Hand-over note, visit to a 300 mm wafer fab

Their wafer pods (FOUPs) wait on overhead buffer shelves, where the air inside turns moist. They want a nitrogen purge unit on a rolling test cart to prove purging on the floor. The pod seat must later suit a shelf. Volume: 300 a year.

**Pod.** 9 kg full, 4 kg empty; both must seat fully. Shell 390 mm wide, 340 to 350 deep, door face 165 in front of the wafer axis. It seats on the SEMI E57 three-pin coupling. Inlet ports: 142 behind the axis, 82 either side; 111 in front, 84 either side. Outlet ports: 117 in front, 148 either side. A 134.2 kHz tag sits 158 behind.

**Loading.** A vehicle lowers the pod, up to 10 mm off centre. Nothing may stand over it. Seat height 850 to 1,050 mm.

**Shelf.** Seat at most 60 mm above the frame that carries it, with all fittings inside that height; only lines may hang lower. Ceiling air must pass through the seat. Frame vibration must not go straight into the pod.

**Gas.** 40 L/min, with under 10 mbar in the pod in normal purging. Plant nitrogen 5 to 7 bar on 6 mm tube; exhaust lines take 6 and 10 mm tube. Pressure must be adjustable while purging.

**Control.** Report tag, leaking or blocked ports, and dryness over the network. Gas stops when the pod lifts, on emergency stop, when the electrics are opened, or when power fails; after the last three, only a deliberate restart. Mains 120 V, NEMA 5-15.

**Cart.** Within 850 x 850 x 1,700 mm, doors shut; 60 kg without pod. No tipping at 10 degrees, in any state a technician leaves it.

**Place.** Cleanroom, 15 to 35 °C, seat wiped with alcohol.

**Our side.** Machining, sheet-metal and welding shop with a clean assembly room, plus the usual suppliers of castings, mouldings, extrusions, printed parts, circuit boards, finishing and catalogue parts.

## Design

**Sixty millimetres under a pod**

The shelf limit shapes everything. Between the carrying frame and the pod's seat I have 60 mm, and six gas ports must be served inside it. My first thought is to put the gas controls under the pod as well. A solenoid on its valve block stands about 75 mm high, so that fails. The unit splits in two: a thin nest with nozzles, switches, the tag antenna, small filters and hoses, and a box behind it for the gas train and electrics. The space under the cart's deck is empty, but a shelf has no such space, so the box stays above deck level.

The nest plate carries 88 N from a full pod over about 590 mm between its mounts. A plain 2 mm steel sheet, 416 wide, has I = 277 mm⁴ and would sag 88 x 590³ / (48 x 193,000 x 277) = 7 mm. A 10 mm aluminium plate would be stiff enough, but every fitting's shank must then be 8 mm longer, and with the same room below them the stack grows to 62. I keep 2 mm stainless 304 and weld three ribs, 4 x 15, underneath. Even if the sheet adds nothing, they hold the sag between the ears to about 0.6 mm; the thin ears bend a little more. Windows and slots let the ceiling air through, and one more window, 16 x 92, lets the antenna underneath read the pod's tag. At 300 a year, laser cutting and folding need no tools of their own.

The plate's ears sit on four gel dampers. Nest and pod together are about 14 kg, 3 to 4 kg each, and the dampers are rated 2 to 5. The stack becomes: deck 890, bracket 2, damper 19, plate top at 935, pod seat at 944. That is 54 mm over the deck, and the nest's lowest fitting ends about 5 mm above it.

Four guides surround the pod. Each has an 8 mm upright foot and a 45 degree slope 17 mm wide. They are milled from antistatic acetal; four different shapes at 300 each don't justify four moulds. The room between front and rear guides is 343 mm, and slots in the plate let the rear ones move back 13 for deeper pods. The final location comes from three 12 mm pins in stainless 316, turned, with a crowned top for the pod's grooves.

**An empty pod must still win**

Everything sprung under the pod pushes against its weight, and the empty pod has only 39 N. For the four inlets I choose soft FKM bellows, 12 high and squeezed 3.5, each pressing with about 1.6 N. Two outlets press with 2.8 N each and three seat switches with 1 N each. The sum is 6.4 + 5.6 + 3 = 15 N. With the weight over the wafer axis, the front pins keep about 12 N and the rear pin about the same, so the pod can't rock off its seat.

The switches close 2.6 mm above the seat, when the bellows are already squeezed by 0.9. If the controller waits for all three switches, gas isn't admitted to an open port.

The outlets need more bore than the inlets. At 40 L/min each carries 20. Through 4 mm that is 27 m/s, and each velocity head costs 4 mbar of the 10 allowed. Through 7 mm it is 9 m/s and 0.4 mbar. So the outlets are hollow PEEK pistons with a 7 mm bore and a lip pad, floating 4 mm in stainless bushes. The hose fitting screws to the bush, so hose stiffness never reaches the piston. Both join a 10 x 8 hose to the plant exhaust, with no valve that could trap pressure in the pod.

**One controller, two lines**

I could give the front and rear inlets a flow controller each. That adds another 0.88 kg unit to the box. One 50 L/min controller, two valves and a flow sensor per line show the split, though they don't set it. A third valve passes a small part of the exhaust over a humidity probe, which tells when the pod is dry. A pressure transmitter on the rear nozzles shows a leaking or blocked port.

The three valves sit in one milled 316L block. Gas pressure helps to hold the two supply valves shut: at a regulated 4 bar on a 4 mm seat land that is 5 N, which leaves 3 of the solenoid's 8 N for the return spring. At 7 bar it would be 8.8 N, so the regulator must stay at 4 or below. The one drawn goes to 7, and nothing in the model limits it yet: it needs a fixed stop or a lower range before release. Springs close them when power goes.

The regulator, gauge and line filter sit outside, in a loop beside the pod. Opening the box stops the gas, so a regulator inside could not be adjusted while purging. Hard lines are 316L tube, 6 x 1, welded or joined by twin ferrules. The last filters sit under the plate, near the nozzles.

**The box and the cart**

Apart from the door's own switch, the deepest device is the safety relay. It ends 117 mm from the box's back, and the opening lies at 123. The box is 542 wide between the uprights and 630 behind them, in 1.2 mm polished 304. Gas train and electrics are built on one 2 mm aluminium panel on the bench and go in whole. Slots in the floor let leaked nitrogen out. The stop button's contacts and the door switch share the relay's loop, and only the green button sets it again.

For the cart I weigh a welded tube frame against slotted 40 mm aluminium profile. The nest, box, regulator and castors all need places that can be set at assembly, and the slots give that without drilling. The profiles are only sawn and bored. The deck is 600 x 630. The box overhangs it, and on a base of the same size the cart would tip at 8 degrees with the door half open. So the lower frame is 660 x 630: it reaches 60 further out under the box and takes the two castors there with it. The uprights reach 1,510 and a bar ties their tops. On an uneven floor two of the four 60 kg castors carry the cart and a full pod, 65 kg, with ease.

**Putting it together**

The cart frame comes first, with its slot nuts and trays put in as it is built, then the castors. The two posts under the box slide onto their lower rails before these go between the side rails, which close the slots' ends. The box is welded and polished before its clean gas ports go in. The panel follows, then the box slides between the uprights and gets its door. The lower part of the outside loop goes on next, with the regulator. The nest is built and piped on the bench and lowered onto the dampers. The loop's upper line and the remaining hoses and cables come last, then leak, flow, particle and tag tests.

**Check against the brief**

- Seat height 850 to 1,050: met, 944.
- Seat 60 above the frame, fittings inside: met for the nest, 54. The exhaust outlet and the switches' plug sit lower, in the cart's tray. On a shelf the exhaust line goes straight into the 10 mm tee under the plate, and longer switch leads put the plug beside the control box. The mounting brackets' tongues also hang 38 down the frame's outer face; the buyer must still say whether a shelf has room for them, or they must be cut off. The 5 mm left under the nest's fittings must also cover the dampers' sinking under a pod, which is to be tested.
- Pod 340 to 350 deep, 390 wide: met; 343 to 356 between the guides, 392 across.
- Coupling and port positions: met. From the wafer axis, the pins lie 80 in front, 115 either side, and 120 behind; the inlets 142 behind, 82 either side, and 111 in front, 84 either side; the outlets 117 in front, 148 either side; the antenna 158 behind.
- Empty pod seats: met by calculation, 15 N against 39 N.
- 10 mm off centre: to be tested. The slopes are 17 wide, but the pod must also slide.
- Nothing over the pod: met; the box's back stands 103 behind a 350 deep pod, and the loop's long lines run 77 beside the shell.
- Ceiling air: openings provided, flow to be tested.
- Vibration: to be tested. The dampers also sink under a pod, which the vehicle's taught height must allow for.
- 40 L/min: to be tested; the controller is rated 50.
- Under 10 mbar: to be tested. I estimate 3 mbar at 30 L/min and 8 at 50, plus the pod's own port filters. Against a blocked pod the relief valves open only at 50 mbar.
- Plant gas, exhaust and mains connections: met, with a 6 mm inlet rated 10 bar, exhaust outlets for 10 and 6 mm tube, and a NEMA 5-15 plug on a 100 to 240 V supply.
- Pressure set while purging: met, up to 4 bar, from outside the box; the limit at 4 is still open.
- Tag, port faults and dryness: to be tested with the control software. Only the rear line has a pressure reading; the front is judged by flow.
- Gas stops: emergency stop, door and power failure act through the relay or the springs, met. Pod lift goes through the controller, so it is to be tested.
- Deliberate restart: met; once dropped, the relay stays off until the green button is pressed.
- 850 x 850 x 1,700: met, about 680 x 740 x 1,510 with castors swung outward and the cord in place.
- 60 kg: the pieces add up to 55, and hoses and cables to about 1, so 56. To be weighed.
- 10 degrees: met by calculation, 12. The worst state is the door half open, the castors turned inward and no pod. The centre of mass then lies 119 from the deck's middle toward the box and 690 high, and the wheels there stand at 272: (272 - 119) / 690 = 0.22, or 12 degrees. A 600 base would have them at 212, with the centre at 113 and 702 high: 0.14, or 8 degrees. A full pod brings it to 13, and the other sides have more, also with the door swung right back. Before release the cart must pass 10 degrees on a tilted floor with door and castors in their worst place, with and without a pod.
- 15 to 35 °C: to be tested; I expect the box to run about 10 K over the room.
- Alcohol wiping: met for the bare stainless plate; the plastic and rubber parts on it are to be tested.
- Cleanroom: particles are to be tested.

design.py (build123d, millimetres) builds the pieces and their assembly, and ends with product, the parts list, where each made piece names the folder of its shop programs. Its other words: bodies: what moves as one, the first standing still; joins: how the copies of a body hold; joints: a tree, each at 0 in the pose drawn; stops: copies that meet at the end of a range; springs: their two ends; order: each copy with the way it comes from, and how far; show: about six seconds of the product at work; carries: the load of its use; yearly: how many are made in a year; spec: the ratings, loads, sizes and flows of such a product; drives: what moves each axis; tools: tool points with their payload; harnesses: wires and cables with their ends, holds and runs, cut to length. Part 1 of 5:

FILE: design.py
"""Overhead buffer FOUP nitrogen purge unit on its cart: purge nest, gas loop and control box."""
from functools import cache
from math import cos, pi, radians, sin

from build123d import *


# ---- Cart
PROFILE, PROFILE_R = 40, 2  # slot 8 profile
SLOT_W, SLOT_LIP, SLOT_DEEP = 8.2, 4.5, 12.2
SLOT_ROOM, SLOT_SHOULDER, SLOT_FLOOR = 20.4, 8, 12
CORE_D, VOID, VOID_R, VOID_PITCH = 6.8, 6.8, 1, 30.2
LIGHT_WALL, LIGHT_SHOULDER, LIGHT_FLOOR = 1.5, 8.7, 13.4  # the light profile, above the deck, has hooked lips and hollow corners
CART_W, CART_D = 600, 630
BASE_REACH = 60  # the lower frame goes this much further out under the box, against tipping
BASE_Z, DECK_Z, TOP_Z = 90, 890, 1510
CAP_T = 2
HALF = PROFILE / 2
SLOT_SIDE = [(SLOT_W / 2, HALF), (SLOT_W / 2, HALF - SLOT_LIP), (SLOT_ROOM / 2, HALF - SLOT_LIP), (SLOT_ROOM / 2, HALF - SLOT_SHOULDER), (SLOT_FLOOR / 2, HALF - SLOT_DEEP)]
LIGHT_SLOT_SIDE = [*SLOT_SIDE[:2], (SLOT_W / 2 + LIGHT_WALL, HALF - SLOT_LIP), (SLOT_W / 2 + LIGHT_WALL, HALF - LIGHT_WALL), (SLOT_ROOM / 2, HALF - LIGHT_WALL),
                   (SLOT_ROOM / 2, HALF - LIGHT_SHOULDER), (LIGHT_FLOOR / 2, HALF - SLOT_DEEP)]
POST_X, POST_Y = CART_W / 2 - HALF, CART_D / 2 - HALF
LOW_Z, HIGH_Z = BASE_Z + HALF, DECK_Z - HALF  # axes of the rails
SIDE_RAIL_L, CROSS_RAIL_L, TOP_BAR_L = CART_D - 2 * CAP_T, CART_W - 2 * PROFILE, CART_D - 2 * PROFILE
BASE_RAIL_L = CROSS_RAIL_L + BASE_REACH
POST_L, UPRIGHT_L = DECK_Z - BASE_Z - 2 * PROFILE, TOP_Z - DECK_Z - CAP_T
TOP_BAR_Z = TOP_Z - CAP_T - HALF
ANCHOR_AT, ANCHOR_CAP = 20, 24
ANCHOR_D, ANCHOR_DEEP = 18, 29
SLOT_NUT_NECKS = {5: 1.2, 8: 3.5}  # by thread
CASTOR_X, WHEEL_D, WHEEL_W, TRAIL, FORK_W, FORK_T = 235, 65, 36, 23, 54, 2.5
CASTORS = [(-CASTOR_X, -POST_Y, -82), (CASTOR_X + BASE_REACH, -POST_Y, -127), (-CASTOR_X, POST_Y, -90), (CASTOR_X + BASE_REACH, POST_Y, -90)]  # x, y, heading
HUB_D = 52
AXLE_DROP = BASE_Z - WHEEL_D / 2
PEDAL_L, PEDAL_H, TREAD = 34, 24, 19
TRAY_D = 544
TRAY_T, LOWER_TRAY_T = 1.2, 3
LOWER_TRAY_W, LOWER_TRAY_H = 514 + BASE_REACH, 25
LOWER_HOLE, LOWER_PITCH, LOWER_GRID = 8, 30, (17, 16)
TAB_W, TAB_Y, TAB_END, TAB_R, TAB_SLOT = 88, 178, 297 + BASE_REACH / 2, 6, (52, 6)
TRAY_PLAY, TRAY_SHIM = 0.5, 20  # shims are picked to fill the play at each screw
UPPER_TRAY_W, UPPER_TRAY_H, UPPER_TRAY_Z = CROSS_RAIL_L - 2 * TRAY_PLAY, 36, DECK_Z - 38
UPPER_HOLE, UPPER_PITCH, UPPER_GRID = 6, 20, (19, 21)
TRAY_SCREW_Y = 180
TRAY_GLAND, GLAND_HOLE = (233, -40), 12.2  # M12, for the antenna's cable
OUTLET, OUTLET_THREAD, OUTLET_RISE, OUTLET_L = (-140, 140), 20, 18, 18  # the exhaust's bulkhead elbow, M20 x 1

# ---- Nest: x and y as in the product, heights from the plate's top face
NEST_Z, NEST_T = DECK_Z + 45, 2
NEST_FRONT, NEST_SIDE_END, NEST_REAR, NEST_HALF = -268, 80, 148, 250
NEST_BEVEL_Y, NOTCH_X, NOTCH_HALF = (208, 148), 125, 64
FLANGE_H = 23
MOUNT_XS, EAR_W, EAR_TIP, EAR_BEVEL = (-160, 59), 42, 306, 7
BRACKET_T, DAMPER_H = 2, 19
EAR_Z = DECK_Z + BRACKET_T + DAMPER_H  # underside of the ears
SADDLE_L, SADDLE_W, TONGUE_W, TONGUE_H = 90, 42, 50, 38
TONGUE_SLOT, TONGUE_SLOT_PITCH, TONGUE_SLOT_L = 5.5, 30, 26
VENT_W, VENT_L, VENT_R, VENT_X, VENT_PITCH, VENT_STAGGER = 11, 76, 4, -249, 22.4, 58
SIDE_VENTS = [(-155, 190, 80), (-126, 190, 80), (-97, 180, 100)]  # x, y, length
COMB_X, COMB_Y, COMB_PITCH, COMB_SLOT, COMB_COUNT = -34, 200, 10.5, (52, 5), 5
WINDOW_X, WINDOW_W, MID_WINDOW_L, SIDE_WINDOW_L, SIDE_WINDOW_Y = -25, 100, 142, 66, 116
WEB_X, WEB_W = -19, 5  # across all three windows
TAG_X, TAG_WINDOW = 92, (16, 92)
CORNER_VENT = [(45, 144), (55, 108), (62, 108), (62, 144)]
RIB_XS, RIB_T, RIB_H = (-215, -81, 35), 4, 15
STRINGER_L, STRINGER_H = 300, 16
WAFER_X, DATUM = -66, 9  # the pod's axis, and its datum plane over the plate
PIN_D, PIN_H, PIN_THREAD = 12, DATUM + 13, 12.5  # SEMI E57 kinematic coupling
GROOVE_APEX, CONTACT_R, CROWN_R, CROWN_BLEND = DATUM + 14.5, 4, 15, 2  # the pod's 90 degree grooves bear on the crown, 4 from its axis
PIN_FLATS, PIN_FLATS_H = 10, 6  # for a spanner
PIN_SEAT, PIN_PLAY, PIN_PILOT, PIN_WASHER_T = 8, 0.03, 1.8, 1.6
PINS = [(WAFER_X - 80, -115), (WAFER_X - 80, 115), (WAFER_X + 120, 0)]
GUIDE_H, GUIDE_W, GUIDE_LAND, GUIDE_FOOT, GUIDE_Y = 25, 21, 4, 8, 217
FRONT_GUIDE_X, FRONT_GUIDE_R, FRONT_GUIDE_ENDS = -254, 30, (-160, 128)  # 2 clear of the pod's door face
REAR_GUIDE_PATH = [(-6, GUIDE_Y), (47, GUIDE_Y), (131, 142), (131, 88)]  # its outer face
SIGHT_X, SIGHT_Z, SIGHT_D = 18, 6, 6
FRONT_GUIDE_SCREWS, REAR_GUIDE_SCREWS = [(-172, 209), (-239, 202), (-246, 140)], [(4, 209), (78, 173), (119, 115)]
GUIDE_THREAD, GUIDE_WASHER_T = 12, 0.8
GUIDE_SHIFT = 13  # the rear guides take pods up to 342 deep as drawn, and up to 355 at the end of their slots
REAR_NOZZLE, FRONT_NOZZLE, FLOAT_NOZZLE = (76, 82), (-177, 84), (-183, 148)
NOZZLE_D, NOZZLE_H = 32, 5
SPANNER_HOLE, SPANNER_PITCH = 3, 24  # in nozzles and bushes, for a pin spanner
SHANK_D, SHANK_L = 18, 12  # M18 x 1
GASKET_D, GASKET_LAND, GASKET_T, GASKET_SQUEEZE = 18, 10, 12, 3.5
GASKET_WALL, GASKET_NECK, GASKET_BEAD, GASKET_GROOVE = 0.8, 13, (15, 1.8), (15.6, 1.5)  # bead and groove: diameter, height
GASKET_SIDE = [(GASKET_NECK / 2, 0), (GASKET_NECK / 2, 5), (GASKET_D / 2, 7), (GASKET_D / 2, 8), (GASKET_LAND / 2, GASKET_T)]
GASKET_Z = DATUM + GASKET_SQUEEZE - GASKET_T
BUSH_D, BUSH_FLANGE, PAD_D, PAD_LIP_D, FLOAT_TRAVEL = 30, 3, 26, 20, 4
PROUD = 3  # floating nozzles and seat switches, over the datum
BUSH_L, BUSH_MOUTH, BUSH_RELIEF = 17, 11, (14.8, 1.5)  # G3/8, with a relief under the flange
PISTON_D, PISTON_PLAY, PISTON_ZS = 12, 0.05, (FLOAT_TRAVEL - BUSH_L, 2)  # the long, close fit is its seal
FLOAT_NECK, FLOAT_BORE = 10.8, 7
PAD_Z, PAD_T, PAD_RIM, PAD_BORE, PAD_SQUEEZE = 8, 2.5, 1.5, 9, 1
PAD_LIP_ROOT, PAD_LIP_TIP = (6, 7.5), (0.5, 0.7)  # radii; width and height
PAD_H = DATUM + PROUD + PAD_SQUEEZE - PAD_Z
SPRING_D, SPRING_WIRE, SPRING_FREE, SPRING_L, SPRING_COILS, SPRING_POCKET = 8.6, 0.6, 23, 17, 7, 9  # 1.9 N, and 2.8 under a pod
SWITCHES, SWITCH_W, SWITCH_H, SWITCH_TRAVEL = [(-128, -122), (-128, 122), (65, -35)], 18, 6, 3.5
SWITCH_BARREL, SWITCH_BARREL_L = 10, 14  # M10 x 1
ANTENNA_STUD_Y, ANTENNA_H = 54, 14
DRAIN_STUD = (55, -58)  # takes the pod's static charge off the insulated plate
NEST_PLUG = (75, -130, UPPER_TRAY_Z + 7)
NEST_FILTER_D, NEST_FILTER_L = 15, 80
REAR_FILTER, FRONT_FILTER = (3, 38), (-140, 0)  # their outlet faces
FILTER_CLIPS = [(REAR_FILTER[0], 77), (-114, FRONT_FILTER[1])]
EXHAUST_TEE_X, TEE_LUG, TEE_LUG_T = -248, 13, 8
RELIEF_D, RELIEF_L = 14, 24
HANGER, HANGER_POST_L = (-43, 156), 20  # holds the front supply hose under the sample hose
SAMPLE_HANGER, SAMPLE_HEADING = (-68, 178), 25
CLIP_POSTS = [*FILTER_CLIPS, SAMPLE_HANGER]
FRONT_SWIVEL = 55  # of the fittings under the front nozzles

# ---- Fittings for 6 x 1 tube
TUBE_D, BORE = 6, 4
G18, G18_PITCH, G18_L, PORT_DEEP = 9.73, 0.907, 6, 8  # ISO 228 G1/8; push-in fittings seal by a captive O-ring
G14, G14_PITCH = 13.157, 1.337  # ISO 228 G1/4
PUSH_D, PUSH_RISE, PUSH_REACH, PUSH_L = 12.8, 14, 21, 19
NUT_AF, NUT_L, SOCKET, UNION_L, ELBOW_REACH, WELD_REACH = 14, 12, 15, 41, 27, 10
NUT_THREAD, NUT_PITCH, NUT_THREAD_L = 11.11, 1.27, 7  # twin-ferrule ends, 7/16-20
NUT_SHOULDER, CONE_MOUTH, CONE_END, CONE_SLOPE, FERRULE_D = 2.5, 7, 10, 0.4, 9  # depths from the nut's face
SEAL_THREAD, SEAL_PITCH, SEAL_T, GLAND_L = 14.29, 1.411, 0.7, 36  # 1/4 face seal, 9/16-18
HOSE_Z = NEST_Z - SHANK_L - PUSH_RISE

# ---- Fittings for the exhaust's 10 x 1 tube
EXHAUST_D, EXHAUST_BORE = 10, 8
G38, G38_PITCH, G38_L = 16.66, 1.337, 8  # ISO 228 G3/8
EXHAUST_PUSH_D, EXHAUST_REACH, EXHAUST_SOCKET = 18, 27, 21
EXHAUST_Z, TEE_POST = NEST_Z - BUSH_L - PUSH_RISE, (EXHAUST_TEE_X + TEE_LUG, -TEE_LUG)
CLIP_POST_L, TEE_POST_L = SHANK_L - NEST_T, NEST_Z - NEST_T - EXHAUST_Z - TEE_LUG_T // 2

# ---- Control box: x and y as in the product
BOX_T = 1.2
BOX_BACK, BOX_STEP, BOX_FRONT = 222, CART_W / 2, 345
BOX_NECK, BOX_HALF = 271, CART_D / 2  # half widths, between and behind the uprights
BOX_Z, BOX_H = DECK_Z + 4, 405
BOX_TOP, BOX_MID, WALL_X = BOX_Z + BOX_H, BOX_Z + BOX_H / 2, BOX_BACK + BOX_T
BOX_LIP, DOOR_LIP = 15, 12
DOOR_GAP, DOOR_DEEP = 2, 19
WELD_GAP = 0.3  # at each end of what is welded in between two bends of the door
DOOR_X = BOX_FRONT + DOOR_GAP + DOOR_DEEP  # its face
HINGE, HINGE_T, HINGE_HOLES, HINGE_SPAN = 40, 5, 25, 258
HINGE_X, HINGE_Y = BOX_FRONT + DOOR_GAP / 2, -BOX_HALF - HINGE_T
HINGE_SCREW_ZS = [(a * HINGE_SPAN + b * HINGE_HOLES) / 2 for a in (-1, 1) for b in (-1, 1)]  # from the box's middle
HINGE_BAR, HINGE_BAR_L, HINGE_BAR_OFF = 12, BOX_H - 2 * (BOX_T + WELD_GAP), 1.5  # its holes lie off centre, clear of the door's bend
HINGE_PLATE, HINGE_PLATE_X = (40, 6, BOX_H - 2 * BOX_T), (BOX_STEP + BOX_FRONT) / 2  # flat bar, from bend to bend of the box's side
HINGE_PLATE_OFF = HINGE_X - HINGE_HOLES / 2 - HINGE_PLATE_X
DOOR_RIB_W, DOOR_RIB_H, DOOR_RIB_L = 56, 13, CART_D - 2 * (BOX_T + HINGE_BAR)
LATCH_Y, LATCH_D, LATCH_L, LATCH_FLATS, LATCH_SQUARE, LATCH_CAM = 273, 19, 22, 16, 7, 38
CAM_T, CAM_RAMP_FROM, LATCH_WASHER_T = 3, 20, 1
CAM_LEAD, CAM_LEAD_DEEP = 9.5, 2  # the tip's lead-in
LATCH_GRIP = DOOR_X - BOX_FRONT + BOX_T
TOP_BRACKET_X, TOP_BRACKET_W, TOP_BRACKET_H, TOP_BRACKET_FOOT = 270, 40, 52, 30
TOP_SLOT, TOP_SLOT_ZS, TOP_SCREW_PITCH, TOP_SCREW_IN = (26, 6), (19, 30, 41), 20, 19
FOOT_X, FOOT_W, FOOT_H, FOOT_L, FOOT_SCREW_ZS = 240, 30, 47, 33, (18, 35)
ROW_X, STOP_Y, LAMP_Y, VALVE_Y = 322, -293, 110, 210  # the controls on the top
INLET = (312, 262)
GUARD_D, GUARD_H, GUARD_WALL = 28, 36, 2
GUARD_GAP, GUARD_GAP_DEEP, GUARD_GAP_R = 18, 16, 3  # for finger and thumb, to twist the button free
STOP_HOLE = 16.2  # IEC 60947-5-1
STOP_D, STOP_COLLAR, STOP_RISE, STOP_TRAVEL = 19, 14, 28, 4
RESET_D, RESET_COLLAR, RESET_RISE, RESET_TRAVEL = 23, 8, 17, 3  # the green lamp's lens is the reset button
STOP_DEEP, STOP_TABS, LAMP_DEEP = 28, (6, 8), 42  # to their terminals
LEVER_PIVOT, LEVER_L, LEVER_TILT = 18, 30, 35
LEVER_VALVE_DROP = 18
MAINS_GLAND, EXHAUST_OUT = (ROW_X, -130), (ROW_X, 116)
FLOOR_GLANDS = [(246, -115), (328, -283), (311, 240)]  # seat switches, antenna, network
FLOOR_VENT, FLOOR_VENT_PITCH, FLOOR_VENT_COUNT = (24, 3), 8, 12
SHORT_STUB, LONG_STUB = 23, 57
BOSS_D, BOSS_L, BOSS_FLANGE, BOSS_FLANGE_T, BOSS_STUD_PITCH = 15, 20, 32, 3, 24
BOSS_SPIGOT, WALL_HOLE = 7, 6.6  # room for the orbital head, and for the weld's crown
SHORT_STUB_L, LONG_STUB_L = SHORT_STUB + BOX_T - BOSS_SPIGOT, LONG_STUB + BOX_T - BOSS_SPIGOT
PORTS = [(215, 1089, SHORT_STUB), (195, 1046, SHORT_STUB), (250, 988, LONG_STUB), (235, 944, LONG_STUB)]  # y, z, length: front, rear, exhaust sample, sense
GROMMET_HOLE, GROMMET_D, GROMMET_LIP = 16.5, 19.5, 1.5  # the inlet tube's swaged nut passes this hole

# ---- Outside gas loop
LOOP_Y, WALL_Y = -272, -215
LOW_LINE_Z, GAS_Z, FEED_Z = 919, 1031, 1057
RISER_X, FEED_X, FEED_SLOPE, FEED_TUBE_L = 140, 156, 9, 300
REGULATOR_X, REGULATOR_D, CONNECTOR_L = -101, 27, 22
REGULATOR_PORT, REGULATOR_BASE = 13, 12  # from its axis to each port face, and down to its underside
PORT_SEAL, SEALED_STUD_L = (10.4, 12, 15.9, 2), 8  # bonded seals under its connectors and gauge
REGULATOR_SCREWS, STAY_X, STAY_W, STAY_FOOT, STAY_LEG = [(-6, 8), (6, 8)], REGULATOR_X + 14, 50, 16, 48
STAY_BEND_R = 1.5 * BRACKET_T  # the least inside radius for S355
LINE_FILTER_X, LINE_FILTER_L, LINE_FILTER_D, LINE_FILTER_CAN = -12, 90, 16, 56
LINK_L = WALL_Y - LOOP_Y - 2 * WELD_REACH
FEED_UNION_X = BOX_BACK - SHORT_STUB + SOCKET - UNION_L / 2
RETURN_UNION_X = FEED_UNION_X - FEED_X + RISER_X
TAIL_L = FEED_UNION_X - UNION_L / 2 + SOCKET - FEED_X - WELD_REACH
RISER_L = GAS_Z - LOW_LINE_Z - 2 * WELD_REACH
LOW_TUBE_X = LINE_FILTER_X + LINE_FILTER_L / 2 - SOCKET
LOW_TUBE_L = RISER_X - WELD_REACH - LOW_TUBE_X
NIPPLE_X = REGULATOR_X + REGULATOR_PORT + PORT_SEAL[-1] + CONNECTOR_L - SOCKET

# ---- Inside the box
PANEL_T, PANEL_POST = 2, 10
PANEL_X = WALL_X + PANEL_POST + PANEL_T  # its face
PANEL_YS, PANEL_H, PANEL_NOTCH = (-260, 182), 365, (65, 76)
PANEL_SCREWS = [(y, BOX_MID + s * 172) for y in (-250, 172) for s in (-1, 1)]  # y, z
MFC_L, MFC_BODY, MFC_W, MFC_H, MFC_AXIS, MFC_HOLES = 124, 80, 38, 125, 12.7, (69, 18)
MFC_Y = -85
SHELF_L, SHELF_W, SHELF_LEG = 84, 42, 30
SHELF_SCREW_PITCH, SHELF_SCREW_DROP = 44, 20
MANIFOLD_XS, MANIFOLD_L, MANIFOLD_ZS = (-22, 11), 150, (-16, 18)  # about its galleries' axis
GALLERY_D, GALLERY_L, VALVE_OFF = 5, 47, sum(MANIFOLD_XS) / 2
COLLAR_D, COLLAR_L, GLAND_SOCKET, GLAND_IN = 9, 3, 6.1, 3  # a thin socket for the gland's weld
VALVE_YS, PRESSURE_Y, HUMIDITY_Y = (17, 45, 105), 75, 131  # front, rear, exhaust
CAVITY_D, CAVITY_DEEP, SPIGOT_L = 16, 13.5, 7.5  # M16 x 1
SEAT_D, SEAT_H, SEAT_BEVEL, ORIFICE, VALVE_LIFT = 5, 2, 0.5, 3, 1.5
RING_CORD, RING_RECESS, RING_DEEP = 1.5, 20, 1.15  # the O-ring is squeezed 23% and fills 77%
# Tapped ports: thread, pitch, tap's depth, core, core's depth. The tap goes 2.5 pitches or more past the stud's end.
VALVE_PORT, HOSE_PORT = (CAVITY_D, 1, 10, CAVITY_D - 1, CAVITY_DEEP), (G18, G18_PITCH, 9, 8.8, 10.5)
PRESSURE_PORT, HUMIDITY_PORT = (G14, G14_PITCH, 14, 11.8, 16.5), (12, 1, 12, 11, 22)
PRESSURE_SEAL, HUMIDITY_SEAL = (13.7, 16.2, 20.6, 2), (12.7, 14.6, 18, 1.5)  # bore of lip and ring, outside, thickness
TRANSMITTER_H, PROBE_H = 52, 48
MANIFOLD_SCREW_YS, MANIFOLD_SCREW_Z = (31, 119), -9
INLET_BEND_R = 15
LINE_SENSORS, SENSOR_BODY, SENSOR_REACH = [(121, 938), (121, 966)], (48, 18, 33), 33  # front and rear line
SENSOR_AXIS, SENSOR_HOLES, SENSOR_FOOT = VALVE_OFF - MANIFOLD_XS[0], [(-16, 13.5), (16, -13.5)], 3
DOOR_SWITCH, REED_BODY, REED_LUG, REED_PITCH, REED_POST = (330, 70), (36, 10, 13), (16, 6), 22, 15
REED_REACH = (REED_LUG[0] + REED_BODY[1]) / 2  # from the screws to the reed or magnet
GAS_X, SHELF_Z = PANEL_X - MANIFOLD_XS[0], GAS_Z - MFC_AXIS
BEAD_YS = (MFC_Y - MFC_L / 2 - SEAL_T, MFC_Y + MFC_L / 2 + SEAL_T)  # the glands' beads
MANIFOLD_Y = BEAD_YS[1] + GLAND_L - GLAND_IN
INLET_LEGS = (GAS_X - RETURN_UNION_X - UNION_L / 2 + SOCKET, BEAD_YS[0] - GLAND_L - WALL_Y)
SEAT_Z = MANIFOLD_ZS[1] - CAVITY_DEEP + SEAT_H
DIN_Y, DIN_Z, DIN_L, DIN_H, DIN_SCREW_PITCH = -190, 1175, 140, 7.5, 100
# Devices on the rail: width, height, depth, height of the nose, depth of the shoulders
RAIL_STOP, TERMINAL, RELAY = (6, 45, 28, 30, 20), (5.2, 64, 42, 20, 32), (6.8, 93, 96, 44, 74)
BREAKER, SUPPLY = (35.6, 85, 68, 45, 44), (52.5, 90, 54.5, 45, 28)
POLE_PITCH, SUPPLY_INPUTS, SUPPLY_OUTPUTS = BREAKER[0] / 2, (-10, 0), (-15, -10, -5, 0)  # N, L; -V, -V, +V, +V
REAR_ENTRY, FRONT_ENTRY = 18, 32  # over the panel
ENTRY_PITCH = FRONT_ENTRY - REAR_ENTRY
RAIL = {"Rail stop-1": RAIL_STOP, "Earth terminal-1": TERMINAL, "Earth terminal-2": TERMINAL, "Relay-1": RELAY, "Terminal-1": TERMINAL, "Terminal-2": TERMINAL,
        "Rail stop-2": RAIL_STOP, "Power supply-1": SUPPLY, "Breaker-1": BREAKER, "Rail stop-3": RAIL_STOP}  # from the hinge side
DUCT, DUCT_L, DUCT_W, DUCT_H, DUCT_T = (-137.5, 1264), 200, 25, 40, 1.2
DUCT_SLOT, DUCT_PITCH, DUCT_BARB, DUCT_SCREW_PITCH = 8, 12.5, 0.5, 150
BOARD_T, BOARD_R, BOARD_HOLE, BOARD_MARGIN, BOARD_POST = 1.6, 2, 3.2, 5, 10
CONTROL_BOARD, CONTROL_SIZE = (80, 1215), (160, 100)
READER_BOARD, READER_SIZE = (-185, 965), (80, 55)
CONTROL_SOCKETS = {  # x, y and turn on the board
    "J1": (-71, 32, 90), "J2": (-72, 14, 90), "J3": (-72, -5, 90), "J4": (-72, -26, 90),  # supply, reader, flow controller, seat switches
    "J5": (-46, -43), "J6": (-18, -43), "J7": (42, -43), "J8": (11, -43), "J9": (62, -43),  # three valves, pressure, humidity
    "J10": (22, 43), "J11": (68, 0, 90), "J12": (73, -28, 90)}  # lamp, network, flow sensors
JACK_PEG, JACK_PEG_D = (CONTROL_SOCKETS["J11"][0] + 2, 5.7), 3.25
READER_SOCKETS = {"J1": (34, 0, 270), "J2": (-33, -8, 270)}  # bus, antenna
EARTH_Z, SHELL_EARTH_Y, DOOR_EARTH_Y, PANEL_EARTH = 1120, -286, -280, (-212, 1092)
STUD_FLANGE, POST_THREAD, LUG_T, LOCK_WASHER_T = 1, 8, 0.8, 0.5
CLIP_BASE, CLIP_RISE, WIRE_CLIP, CABLE_D = 16, 6, (-98, 60), 5
SUPPLY_HOSE_X, NETWORK_X, DOOR_LEAD_X = 288, 288, 305
CABLE_LANES, SENSOR_LANE = (-19, -1), 171  # reader, seat switches; flow sensors

# ---- Mains cord
CORD_D, COIL, COIL_RS = 8, (243, -166), (94, 78, 67, 56)  # where its coil starts, and the turns
COIL_PITCH, HOLDER_W, HOLDER_H = 10, 14, 9  # the cord is pressed into a rubber holder
TRAY_FLOOR = BASE_Z + PROFILE - LOWER_TRAY_H + LOWER_TRAY_T
COIL_SLOTS, COIL_Z = [COIL[0] - k * COIL_PITCH for k in range(len(COIL_RS) + 1)], TRAY_FLOOR + CLIP_RISE
CORD_CLIP = (POST_X + 11, -CART_D / 2, 795)  # behind the cord, keeps it clear of the open door
ARCH_CLIP = (CART_W / 2, 11 - POST_Y, BOX_TOP + 72)  # behind the upright, keeps the cord off the stop button
PLUG_AT, PLUG_TURN, PLUG_L, PLUG_W, PLUG_H = (133, -160), -45, 52, 26, 24  # NEMA 5-15P
PLUG_PARK, BOOT_D, BOOT_L = (POST_X + 11, POST_Y - HALF, 290), 7, 14  # the network cable's free end is clipped to the far post

UP, DOWN, LEFT, RIGHT, NEAR, FAR = (0, 0, 1), (0, 0, -1), (-1, 0, 0), (1, 0, 0), (0, -1, 0), (0, 1, 0)
ON, UNDER = (Align.CENTER, Align.CENTER, Align.MIN), (Align.CENTER, Align.CENTER, Align.MAX)
SIDES = (-1, 1)


def pair(x, y):
    """A place on the near side and its twin on the far side."""
    return [(x, -y), (x, y)]


def corners(middle, size, margin=0):
    return [(middle[0] + a * (size[0] / 2 - margin), middle[1] + b * (size[1] / 2 - margin)) for a in SIDES for b in SIDES]


MOUNTS = [p for x in MOUNT_XS for p in pair(x, POST_Y)]
GUIDE_HOLES, GUIDE_SLOTS = [[p for s in screws for p in pair(*s)] for screws in (FRONT_GUIDE_SCREWS, REAR_GUIDE_SCREWS)]
FIXED_NOZZLES, FLOAT_NOZZLES = pair(*REAR_NOZZLE) + pair(*FRONT_NOZZLE), pair(*FLOAT_NOZZLE)
SPANNER_HOLES, BOSS_HOLES = [(s * SPANNER_PITCH / 2, 0) for s in SIDES], pair(0, BOSS_STUD_PITCH / 2)
TOP_SCREWS = [p for s in SIDES for p in pair(TOP_BRACKET_X + s * TOP_SCREW_PITCH / 2, TOP_BAR_L / 2 - TOP_SCREW_IN)]
SHELF_SCREWS = [(MFC_Y + s * SHELF_SCREW_PITCH / 2, SHELF_Z - SHELF_SCREW_DROP) for s in SIDES]
MFC_SCREWS = [(-s * MFC_HOLES[1] / 2, s * MFC_HOLES[0] / 2) for s in SIDES]
MANIFOLD_SCREWS = [(MANIFOLD_Y + y, GAS_Z + MANIFOLD_SCREW_Z) for y in MANIFOLD_SCREW_YS]
DIN_SCREWS = [(DIN_Y + s * DIN_SCREW_PITCH / 2, DIN_Z) for s in SIDES]
DUCT_SCREWS = [(DUCT[0] + s * DUCT_SCREW_PITCH / 2, DUCT[1]) for s in SIDES]
SENSOR_SCREWS = [(y + u, z + v) for y, z in LINE_SENSORS for u, v in SENSOR_HOLES]
PANEL_NUTS = SHELF_SCREWS + MANIFOLD_SCREWS + DIN_SCREWS + DUCT_SCREWS + SENSOR_SCREWS
CONTROL_HOLES = corners((0, 0), CONTROL_SIZE, BOARD_MARGIN) + pair(0, CONTROL_SIZE[1] / 2 - BOARD_MARGIN)
READER_HOLES = corners((0, 0), READER_SIZE, BOARD_MARGIN)
BOARD_SCREWS = [(y + u, z + v) for (y, z), holes in ((CONTROL_BOARD, CONTROL_HOLES), (READER_BOARD, READER_HOLES)) for u, v in holes]


# ---- Sketches and features that several pieces share
def along(at, way, x=None):
    """A place whose z axis points this way."""
    return Location(Plane(origin=at, x_dir=x, z_dir=way))


def outline(points, plane=Plane.XY):
    with BuildSketch(plane) as sketch:
        with BuildLine():
            Polyline(*points, close=True)
        make_face()
    return sketch.sketch


def half_section(*points):
    """Radius and height of a turned piece."""
    return outline(points, Plane.XZ)


def symmetric(side):
    """A section across x, from the y and z of one half."""
    return outline(side + [(-y, z) for y, z in side[::-1]], Plane.YZ)


def beside(path, gap):
    """A path moved to its left."""
    points = [Vector(p) for p in path]
    normals = [Vector(UP).cross(b - a).normalized() for a, b in zip(points, points[1:])]
    return [p + (m + n) * (gap / (1 + m.dot(n))) for p, m, n in zip(points, normals[:1] + normals, normals + normals[-1:])]


def folded(path, t, plane, r=None):
    """Section of a sheet that lies left of the path, bent with an inside radius of one thickness, or r."""
    face, back, r = [Vector(p) for p in path], beside(path, t), r or t
    with BuildSketch(plane) as section:
        with BuildLine():
            Polyline(*face, *back[::-1], close=True)
        make_face()
        for k in range(1, len(face) - 1):
            turns_left = (face[k] - face[k - 1]).cross(face[k + 1] - face[k]).Z > 0
            for corner, outer in ((face[k], turns_left), (back[k], not turns_left)):
                fillet(section.vertices().sort_by_distance(corner)[0], r + t if outer else r)
    return section.sketch


def hexagon(af, z=0):
    with BuildSketch(Plane.XY.offset(z)) as sketch:
        RegularPolygon(af / 2, 6, major_radius=False)
    return sketch.sketch


@cache
def hex_body(af, z, h):
    """A hexagon with chamfered corners."""
    r, c = af * 0.6, min(af * 0.08, h / 4)
    with BuildPart() as body:
        extrude(hexagon(af, z), h)
        revolve(half_section((0, z), (af * 0.44, z), (r, z + c), (r, z + h - c), (af * 0.44, z + h), (0, z + h)), Axis.Z, mode=Mode.INTERSECT)
    return body.part


def ring(outer, inner, h):
    with BuildPart() as part:
        Cylinder(outer / 2, h, align=ON)
        Hole(inner / 2)
    return part.part


# ---- Cart
def profile(length, anchors=(), light=False):
    """Slot 8 profile along z, with the anchors' bores in its -y face."""
    side = LIGHT_SLOT_SIDE if light else SLOT_SIDE
    with BuildPart() as bar:
        with BuildSketch():
            RectangleRounded(PROFILE, PROFILE, PROFILE_R)
            with PolarLocations(0, 4):
                Polygon(*side[::-1], *[(-x, y) for x, y in side], align=None, mode=Mode.SUBTRACT)
            if light:
                with GridLocations(VOID_PITCH, VOID_PITCH, 2, 2):
                    RectangleRounded(VOID, VOID, VOID_R, mode=Mode.SUBTRACT)
            Circle(CORE_D / 2, mode=Mode.SUBTRACT)
        extrude(amount=length)
        for z in anchors:
            with Locations(along((0, -HALF, z), NEAR)):
                Hole(ANCHOR_D / 2, ANCHOR_DEEP)
    return bar.part


def make_side_rail():
    return profile(SIDE_RAIL_L)


def make_cross_rail():
    return profile(CROSS_RAIL_L, (ANCHOR_AT, CROSS_RAIL_L - ANCHOR_AT))


def make_base_rail():
    return profile(BASE_RAIL_L, (ANCHOR_AT, BASE_RAIL_L - ANCHOR_AT))


def make_post():
    return profile(POST_L, (ANCHOR_AT, POST_L - ANCHOR_AT))


def make_upright():
    return profile(UPRIGHT_L, (ANCHOR_AT,), light=True)


def make_top_bar():
    return profile(TOP_BAR_L, (ANCHOR_AT, TOP_BAR_L - ANCHOR_AT), light=True)


def trough(width, height):
    return [(-width / 2, height), (-width / 2, 0), (width / 2, 0), (width / 2, height)]


def make_lower_tray():
    edge, top, t = LOWER_TRAY_W / 2, LOWER_TRAY_H, LOWER_TRAY_T
    rim = top - t - 0.5
    with BuildPart() as tray:
        extrude(folded(trough(LOWER_TRAY_W, rim), t, Plane.XZ), TRAY_D / 2 - 2 * t, both=True)
        extrude(folded(trough(TRAY_D, rim), t, Plane.YZ), edge - 2 * t, both=True)
        for side in SIDES:  # tabs that lie on the side rails
            extrude(folded([(-TAB_END, top), *trough(LOWER_TRAY_W, top), (TAB_END, top)], t, Plane.XZ.offset(side * TAB_Y)), TAB_W / 2, both=True)
        tips = tray.edges().filter_by(Axis.Z).group_by(Axis.X)
        fillet(tips[0] + tips[-1], TAB_R)
        with BuildSketch():
            with GridLocations(LOWER_PITCH, LOWER_PITCH, *LOWER_GRID):
                Circle(LOWER_HOLE / 2)
            with GridLocations(2 * POST_X + BASE_REACH, 2 * TAB_Y, 2, 2):
                SlotOverall(*TAB_SLOT, rotation=90)
        extrude(amount=top + t, mode=Mode.SUBTRACT)
    return tray.part


def make_upper_tray():
    with BuildPart() as tray:
        extrude(folded(trough(UPPER_TRAY_W, UPPER_TRAY_H), TRAY_T, Plane.XZ), TRAY_D / 2 - 2 * TRAY_T, both=True)
        extrude(folded(trough(TRAY_D, UPPER_TRAY_H), TRAY_T, Plane.YZ), UPPER_TRAY_W / 2 - 2 * TRAY_T, both=True)
        with Locations(*[along((0, s * TRAY_SCREW_Y, HIGH_Z - UPPER_TRAY_Z), RIGHT) for s in SIDES]):
            Hole(5.5 / 2)
        with Locations(along((STAY_X, -TRAY_D / 2, HIGH_Z - UPPER_TRAY_Z), NEAR)):
            Hole(14 / 2, 2 * TRAY_T)  # for the screw of the regulator's bracket
        with Locations(TRAY_GLAND):
            Hole(GLAND_HOLE / 2)
        with Locations(OUTLET):
            Hole(OUTLET_THREAD / 2 + 0.25)
        with GridLocations(UPPER_PITCH, UPPER_PITCH, *UPPER_GRID):
            Hole(UPPER_HOLE / 2, 2 * TRAY_T)
    return tray.part


def make_tray_shim():  # its slot opens toward -x
    with BuildPart() as shim:
        with BuildSketch():
            RectangleRounded(TRAY_SHIM, TRAY_SHIM, 2)
            with Locations((-TRAY_SHIM / 2, 0)):
                SlotCenterToCenter(TRAY_SHIM, 5.5, mode=Mode.SUBTRACT)
        extrude(amount=TRAY_PLAY)
    return shim.part


def make_anchor_barrel():
    """In the profile's coordinates: its end face is z = 0."""
    with BuildPart() as barrel:
        with Locations(along((0, -HALF, ANCHOR_AT), NEAR)):
            Cylinder(ANCHOR_D / 2 - 0.02, ANCHOR_DEEP - 1, align=UNDER)
            Cone(ANCHOR_CAP / 2, ANCHOR_CAP / 2 - 0.8, 0.8, align=ON)
        Hole(3)
    return barrel.part


def make_anchor_bolt():
    with BuildPart() as bolt:
        revolve(half_section((0, -SLOT_LIP - 3), (6, -SLOT_LIP - 3), (8, -SLOT_LIP - 1), (8, -SLOT_LIP), (3, -SLOT_LIP), (3, ANCHOR_AT + 7), (0, ANCHOR_AT + 7)), Axis.Z)
    return bolt.part


def make_end_cap():
    with BuildPart() as cap:
        with BuildSketch():
            RectangleRounded(PROFILE, PROFILE, PROFILE_R)
        extrude(amount=CAP_T)
        chamfer(cap.faces().sort_by(Axis.Z)[-1].edges(), 0.6)
        Cylinder(CORE_D / 2 - 0.4, 9, align=UNDER)
        with Locations(*[(0, 0, -z) for z in (1, 3.5, 6)]):
            Cylinder(CORE_D / 2 + 0.045, 1.8, align=UNDER)  # rings 0.4 oversize, drawn as pressed in
    return cap.part


def make_slot_nut(thread):
    """The profile's face is z = 0, and its slot runs along x."""
    side = [(3.9, SLOT_NUT_NECKS[thread]), (3.9, 0), (6.75, 0), (6.75, -4), (4.35, -6.4)]
    with BuildPart() as nut:
        extrude(outline(side + [(-y, z) for y, z in side[::-1]], Plane((-8, 0, -SLOT_LIP), FAR, RIGHT)), 22, dir=RIGHT)
        Hole(thread / 2)
    return nut.part


def make_castor_head():
    with BuildPart() as head:
        revolve(half_section((0, 10), (4, 10), (4, 0), (20, 0), (24, -3), (24, -8), (5, -8), (5, -16), (0, -16)), Axis.Z)
    return head.part


def make_castor_fork():
    """The wheel trails toward +x."""
    with BuildPart() as fork:
        with BuildSketch(Plane.XZ) as legs:
            Polygon((-14, -16), (TRAIL - 8, -AXLE_DROP - 9), (TRAIL + 12, -AXLE_DROP - 9), (20, -16), align=None)
            fillet(legs.vertices().group_by(Axis.Y)[0], 7)
        extrude(amount=FORK_W / 2, both=True)
        with Locations((0, 0, -20)):
            Box(2 * WHEEL_D, FORK_W - 2 * FORK_T, WHEEL_D, align=UNDER, mode=Mode.SUBTRACT)
        revolve(half_section((0, -8.1), (24, -8.1), (29, -12), (30, -20), (0, -20)), Axis.Z)  # ball race
        Hole(5.05, 16.1)
        with Locations(along((TRAIL, FORK_W / 2, -AXLE_DROP), FAR)):
            Cylinder(4, FORK_W + 3, align=UNDER)
            add(hex_body(13, 0, 5))
            add(hex_body(13, -FORK_W - 7.7, 5))
    return fork.part


def make_castor_wheel():
    """About its axle, z."""
    with BuildPart() as wheel:
        Cylinder(HUB_D / 2, WHEEL_W + 4)
        chamfer(wheel.edges().filter_by(GeomType.CIRCLE), 1.5)
        with Locations((0, 0, -WHEEL_W / 2), (0, 0, WHEEL_W / 2)):
            Cylinder(HUB_D / 2 - 4, 10, mode=Mode.SUBTRACT)
        Cylinder(10, FORK_W - 2 * FORK_T - 0.4)
        Hole(4.05)
    return wheel.part


def make_castor_tyre():
    with BuildPart() as tyre:
        Cylinder(WHEEL_D / 2, WHEEL_W)
        fillet(tyre.edges().filter_by(GeomType.CIRCLE), 4)
        Hole(HUB_D / 2)
    return tyre.part


def make_castor_pedal():
    """Side brake: a rocker with two treads, about the axle."""
    with BuildPart() as pedal:
        extrude(outline([(-PEDAL_L, PEDAL_H), (-PEDAL_L, PEDAL_H - 6), (-8, -9), (8, -9), (PEDAL_L, PEDAL_H - 6), (PEDAL_L, PEDAL_H)], Plane.XZ), FORK_T, dir=NEAR)
        with BuildSketch(Plane.XY.offset(PEDAL_H)) as treads:
            with Locations(*[(s * (PEDAL_L - TREAD / 2), -TREAD / 2) for s in SIDES]):
                Rectangle(TREAD, TREAD)
            fillet(treads.vertices().group_by(Axis.Y)[0], 4)
        extrude(amount=-FORK_T)
        with Locations(along((0, 0, 0), NEAR)):
            Hole(4.05)
    return pedal.part


# ---- Nest
def make_saddle_bracket():
    """The rail's top face is z = 0; the tongue hangs down its -y face."""
    with BuildPart() as bracket:
        with BuildSketch() as top:
            with Locations((0, SADDLE_W / 2 - HALF + BRACKET_T)):
                Rectangle(SADDLE_L, SADDLE_W)
            fillet(top.vertices(), 2)
        extrude(amount=BRACKET_T)
        extrude(folded([(-HALF, -TONGUE_H), (-HALF, 0), (0, 0)], BRACKET_T, Plane.YZ), TONGUE_W / 2, both=True)
        with BuildSketch(Plane.XZ.offset(HALF)):
            with Locations(*[(s * TONGUE_SLOT_PITCH / 2, -TONGUE_H) for s in SIDES]):
                SlotOverall(2 * TONGUE_SLOT_L, TONGUE_SLOT, rotation=90)
        extrude(amount=BRACKET_T, mode=Mode.SUBTRACT)
        Hole(5.5 / 2)
    return bracket.part


def make_damper():
    with BuildPart() as damper:
        revolve(half_section((0, -12), (2.5, -12), (2.5, 0), (11, 0), (11, 2), (14.5, DAMPER_H - 2), (14.5, DAMPER_H), (2, DAMPER_H), (2, DAMPER_H - 7), (0, DAMPER_H - 7)), Axis.Z)
    return damper.part


def make_nest_plate(pin_seat=PIN_SEAT):
    bend, ear = 2 * NEST_T, EAR_Z + NEST_T - NEST_Z
    front, flat = NEST_FRONT + bend, NEST_HALF - bend
    edge = [(NOTCH_X, NOTCH_HALF), (NEST_REAR, NOTCH_HALF), (NEST_REAR, NEST_BEVEL_Y[1]), (NEST_SIDE_END, NEST_BEVEL_Y[0]), (NEST_SIDE_END, flat), (front, flat)]
    with BuildPart() as plate:
        extrude(folded([(NEST_HALF, -FLANGE_H), (NEST_HALF, 0), (flat - bend, 0)], NEST_T, Plane.YZ.offset(front)), NEST_SIDE_END - front, dir=RIGHT)
        for x in MOUNT_XS:  # ears, each between two reliefs
            with Locations((x, NEST_HALF, ear + bend)):
                Box(EAR_W + 2 * bend, 2 * bend, FLANGE_H, align=UNDER, mode=Mode.SUBTRACT)
            extrude(folded([(EAR_TIP, ear), (NEST_HALF, ear), (NEST_HALF, -bend)], NEST_T, Plane.YZ.offset(x)), EAR_W / 2, both=True)
        chamfer(plate.edges().filter_by(Axis.Z).group_by(Axis.Y)[-1], EAR_BEVEL)
        mirror(about=Plane.XZ)
        with BuildSketch() as deck:
            Polygon(*both_sides(edge), align=None)
            fillet([v for v in deck.vertices() if abs(v.Y) < flat - 1], VENT_R)
        extrude(amount=NEST_T, dir=DOWN)
        extrude(folded([(front + bend, 0), (NEST_FRONT, 0), (NEST_FRONT, -FLANGE_H)], NEST_T, Plane.XZ), flat, both=True)
        with BuildSketch():  # openings for the downflow and the tag
            for k in range(8):
                x = VENT_X + k * VENT_PITCH
                with Locations(*(pair(x, VENT_STAGGER) if k in (1, 6) else [(x, 0)])):
                    RectangleRounded(VENT_W, VENT_L, VENT_R)
            for x, y, length in SIDE_VENTS:
                with Locations(*pair(x, y)):
                    RectangleRounded(VENT_W, length, VENT_R)
            with Locations(*pair(COMB_X, COMB_Y)), GridLocations(COMB_PITCH, 0, COMB_COUNT, 1):
                SlotOverall(*COMB_SLOT, rotation=90)
            for left, right in ((WINDOW_X - WINDOW_W / 2, WEB_X - WEB_W / 2), (WEB_X + WEB_W / 2, WINDOW_X + WINDOW_W / 2)):
                with Locations(((left + right) / 2, 0)):
                    RectangleRounded(right - left, MID_WINDOW_L, 2)
                    with Locations(*pair(0, SIDE_WINDOW_Y)):
                        RectangleRounded(right - left, SIDE_WINDOW_L, 2)
            with Locations((TAG_X, 0)):
                RectangleRounded(*TAG_WINDOW, 2)
            Polygon(*CORNER_VENT, align=None)
            Polygon(*[(x, -y) for x, y in CORNER_VENT[::-1]], align=None)
        extrude(amount=-NEST_T, mode=Mode.SUBTRACT)
        with BuildSketch(), Locations(*[(x + GUIDE_SHIFT / 2, y) for x, y in GUIDE_SLOTS]):
            SlotCenterToCenter(GUIDE_SHIFT, 4.5)
        extrude(amount=-NEST_T, mode=Mode.SUBTRACT)
        for places, d in ((PINS, pin_seat), (GUIDE_HOLES + MOUNTS, 4.5), (FIXED_NOZZLES, SHANK_D + 0.2), (FLOAT_NOZZLES, 17), (SWITCHES, SWITCH_BARREL + 0.2)):
            with Locations(*places):
                Hole(d / 2)
    return plate.part


def nest_bar(length, height):
    with BuildPart() as bar:
        with BuildSketch():
            Rectangle(length, height, align=(Align.CENTER, Align.MAX))
        extrude(amount=RIB_T)
    return bar.part


def make_nest_rib():
    return nest_bar(2 * (NEST_HALF - NEST_T - RIB_T), RIB_H)


def make_nest_stringer():  # inside a flange, it leads the ears' moment into the ribs
    return nest_bar(STRINGER_L, STRINGER_H)


def front_guide(side):
    """side: 1 far, -1 near."""
    r, (end_x, end_y) = FRONT_GUIDE_R, FRONT_GUIDE_ENDS
    middle = Vector(FRONT_GUIDE_X + r, GUIDE_Y - r)
    section = [(r, 0), (r, GUIDE_H), (r - GUIDE_LAND, GUIDE_H), (r - GUIDE_W, GUIDE_FOOT), (r - GUIDE_W, 0)]
    with BuildPart() as guide:
        extrude(outline(section, Plane(middle, FAR, RIGHT)), end_x - middle.X, dir=RIGHT)
        revolve(outline(section, Plane(middle, FAR, RIGHT)), Axis(middle, UP), 90)
        extrude(outline(section, Plane(middle, LEFT, FAR)), middle.Y - end_y, dir=NEAR)
        with Locations(*FRONT_GUIDE_SCREWS):
            Hole(4 / 2, GUIDE_THREAD)
        if side < 0:
            mirror(about=Plane.XZ, mode=Mode.REPLACE)
    return guide.part


def rear_guide(side):
    """side: 1 far, -1 near."""
    inner = beside(REAR_GUIDE_PATH, -GUIDE_W)
    with BuildPart() as guide:
        extrude(outline(REAR_GUIDE_PATH + inner[::-1]), GUIDE_H, dir=UP)
        top = guide.faces().sort_by(Axis.Z)[-1].edges()
        chamfer([top.sort_by_distance((a + b) / 2 + Vector(0, 0, GUIDE_H))[0] for a, b in zip(inner, inner[1:])], GUIDE_H - GUIDE_FOOT)
        with Locations(*REAR_GUIDE_SCREWS):
            Hole(4 / 2, GUIDE_THREAD)
        with Locations(along((SIGHT_X, GUIDE_Y, SIGHT_Z), FAR)):
            Hole(SIGHT_D / 2)
        if side < 0:
            mirror(about=Plane.XZ, mode=Mode.REPLACE)
    return guide.part


def make_near_front_guide():
    return front_guide(-1)


def make_far_front_guide():
    return front_guide(1)


def make_near_rear_guide():
    return rear_guide(-1)


def make_far_rear_guide():
    return rear_guide(1)


def pin_crown():
    """Half the section over the datum."""
    lean = CROWN_R * cos(radians(45))
    with BuildSketch(Plane.XZ) as crown:
        with Locations((0, DATUM)):
            Rectangle(PIN_D / 2, PIN_H - DATUM, align=Align.MIN)
        with Locations((CONTACT_R - lean, GROOVE_APEX - CONTACT_R - lean)):
            Circle(CROWN_R, mode=Mode.INTERSECT)
        fillet(crown.edges().filter_by(GeomType.CIRCLE).vertices(), CROWN_BLEND)
    return crown.sketch


def make_locating_pin():
    r, pilot = PIN_D / 2, (PIN_SEAT - PIN_PLAY) / 2
    with BuildPart() as pin:
        revolve(half_section((0, DATUM), (0, -PIN_THREAD), (2.4, -PIN_THREAD), (3, 0.6 - PIN_THREAD), (3, -PIN_PILOT),  # M6 stud
                             (pilot - 0.3, -PIN_PILOT), (pilot, 0.3 - PIN_PILOT), (pilot, 0), (r, 0), (r, DATUM)), Axis.Z)
        revolve(pin_crown(), Axis.Z)
        with Locations(*pair(0, (PIN_FLATS + r) / 2)):
            Box(PIN_D, r, PIN_FLATS_H, align=ON, mode=Mode.SUBTRACT)
    return pin.part


def nozzle_body(d, h, shank_d, shank_l):
    """A flange with holes for a pin spanner, on a threaded shank."""
    r, shank = d / 2, shank_d / 2
    with BuildPart() as body:
        revolve(half_section((0, -shank_l), (shank - 0.7, -shank_l), (shank, 0.7 - shank_l), (shank, 0), (r, 0), (r, h - 1), (r - 1, h), (0, h)), Axis.Z)
        with Locations(*SPANNER_HOLES):
            Hole(SPANNER_HOLE / 2)
    return body.part


def make_fixed_nozzle():
    with BuildPart() as nozzle:
        add(nozzle_body(NOZZLE_D, NOZZLE_H, SHANK_D, SHANK_L))
        with Locations((0, 0, NOZZLE_H)):
            CounterBoreHole(BORE / 2, GASKET_NECK / 2, NOZZLE_H - GASKET_Z)
            Cone(GASKET_NECK / 2, GASKET_NECK / 2 + 1, 1, align=UNDER, mode=Mode.SUBTRACT)
        with Locations((0, 0, GASKET_Z)):
            Cylinder(GASKET_GROOVE[0] / 2, GASKET_GROOVE[1], align=ON, mode=Mode.SUBTRACT)
        add(tapped_port(HOSE_PORT, along((0, 0, -SHANK_L), DOWN)), mode=Mode.SUBTRACT)
    return nozzle.part

def make_nozzle_gasket():
    """A bellows of 60 Shore A, buttoned into its nozzle. It presses with 0.8 N when the seat switches close, and with 1.6 N at the datum."""
    inside, (bead, bead_h) = beside(GASKET_SIDE, GASKET_WALL)[::-1], GASKET_BEAD
    with BuildPart() as gasket:
        revolve(half_section((bead / 2, 0), (bead / 2, bead_h), (GASKET_NECK / 2, bead_h), *GASKET_SIDE[1:], (inside[0].X, GASKET_T), *inside), Axis.Z)
    return gasket.part


def make_float_bush():
    with BuildPart() as bush:
        add(nozzle_body(BUSH_D, BUSH_FLANGE, G38, BUSH_L))
        with Locations(along((0, 0, 0), DOWN)):
            add(ring(BUSH_D, *BUSH_RELIEF), mode=Mode.SUBTRACT)
        with Locations(along((0, 0, -BUSH_L), DOWN)):
            CounterBoreHole(BUSH_MOUTH / 2, PISTON_D / 2, BUSH_L + PISTON_ZS[1])
    return bush.part


def make_float_nozzle():
    """A hollow piston: the hose's fitting is on the bush, and puts no load on it."""
    (low, shoulder), top, r, neck = PISTON_ZS, DATUM + PROUD, (PISTON_D - PISTON_PLAY) / 2, FLOAT_NECK / 2
    with BuildPart() as nozzle:
        revolve(half_section((0, low), (r - 0.3, low), (r, low + 0.3), (r, shoulder), (neck, shoulder), (neck, top - 0.8), (neck - 0.8, top), (0, top)), Axis.Z)
        with Locations((0, 0, PAD_Z)):
            add(ring(PISTON_D, PAD_BORE, PAD_T), mode=Mode.SUBTRACT)
        with Locations(along((0, 0, low), DOWN)):
            CounterBoreHole(FLOAT_BORE / 2, SPRING_POCKET / 2, SPRING_L - FLOAT_TRAVEL)
    return nozzle.part


def make_float_pad():
    """Of 60 Shore A, buttoned on the nozzle's neck: 1.4 N bend its lip level with the nozzle."""
    r, lip = PAD_D / 2, PAD_LIP_D / 2
    with BuildPart() as pad:
        revolve(half_section((PAD_BORE / 2, 0), (r, 0), (r, PAD_RIM), (PAD_LIP_ROOT[1], PAD_T - 0.6), (PAD_LIP_ROOT[1], PAD_T), (lip, PAD_H - PAD_LIP_TIP[1]), (lip, PAD_H),
                             (lip - PAD_LIP_TIP[0], PAD_H), (PAD_LIP_ROOT[0], PAD_T), (PAD_BORE / 2, PAD_T)), Axis.Z)
    return pad.part


def make_float_spring():
    return ring(SPRING_D, SPRING_D - 2 * SPRING_WIRE, SPRING_L)


def make_switch_case():
    with BuildPart() as case:
        Box(SWITCH_W, SWITCH_W, SWITCH_H, align=ON)
        fillet(case.edges().filter_by(Axis.Z), 2)
        Cylinder(SWITCH_BARREL / 2, SWITCH_BARREL_L, align=UNDER)
        with Locations((0, 0, SWITCH_H)):
            Hole(3.05, SWITCH_H + SWITCH_TRAVEL)
    return case.part


def make_switch_plunger():
    with BuildPart() as plunger:
        Cylinder(3, DATUM + PROUD, align=ON)
        fillet(plunger.edges().sort_by(Axis.Z)[-1], 2)
    return plunger.part


def make_antenna():  # hangs under the plate
    with BuildPart() as antenna:
        Box(TAG_WINDOW[0] + 2, TAG_WINDOW[1], ANTENNA_H, align=UNDER)
        fillet(antenna.edges().filter_by(Axis.Y).group_by(Axis.Z)[0], 4)
        with BuildSketch():
            SlotCenterToCenter(2 * ANTENNA_STUD_Y, 12, rotation=90)
        extrude(amount=-3)
        with Locations(*pair(0, ANTENNA_STUD_Y)):
            CounterBoreHole(3.4 / 2, 5 / 2, STUD_FLANGE)
    return antenna.part


def make_nest_filter():
    """G1/8 at both ends; the outlet is at z = 0."""
    r, inlet = NEST_FILTER_D / 2, NEST_FILTER_L - PORT_DEEP
    with BuildPart() as can:
        revolve(half_section((G18 / 2, 0), (r, 0), (r, inlet - 2), (r - 1, inlet), (r - 1, NEST_FILTER_L), (G18 / 2, NEST_FILTER_L), (G18 / 2, inlet),
                             (BORE / 2, inlet), (BORE / 2, PORT_DEEP), (G18 / 2, PORT_DEEP)), Axis.Z)
    return can.part


def pipe_clip(d):  # about the pipe's axis, y; its foot is up
    with BuildPart() as clip:
        with BuildSketch(Plane.XZ):
            Circle(d / 2 + 1.5)
            Rectangle(10, PUSH_RISE, align=(Align.CENTER, Align.MIN))
            Circle(d / 2, mode=Mode.SUBTRACT)
            Rectangle(0.8 * d, d, align=(Align.CENTER, Align.MAX), mode=Mode.SUBTRACT)
        extrude(amount=6, both=True)
        with Locations(along((0, 0, -d), DOWN)):
            CounterBoreHole(3.4 / 2, 6.5 / 2, d + PUSH_RISE - 2)
    return clip.part


# ---- Fittings and tubes
def push_arm(tube=TUBE_D, d=PUSH_D, reach=PUSH_REACH):
    """A push-in socket along z, from the fitting's middle."""
    r, root, neck, collar = d / 2, reach / 3, tube / 2 + 1, tube / 2 + 2
    with BuildPart() as arm:
        revolve(half_section((0, 0), (r - 1, 0), (r - 1, root), (r, root + 1), (r, reach - 2.5), (neck, reach - 2.5), (neck, reach - 1.4), (collar, reach - 1.4), (collar, reach), (0, reach)), Axis.Z)
    return arm.part
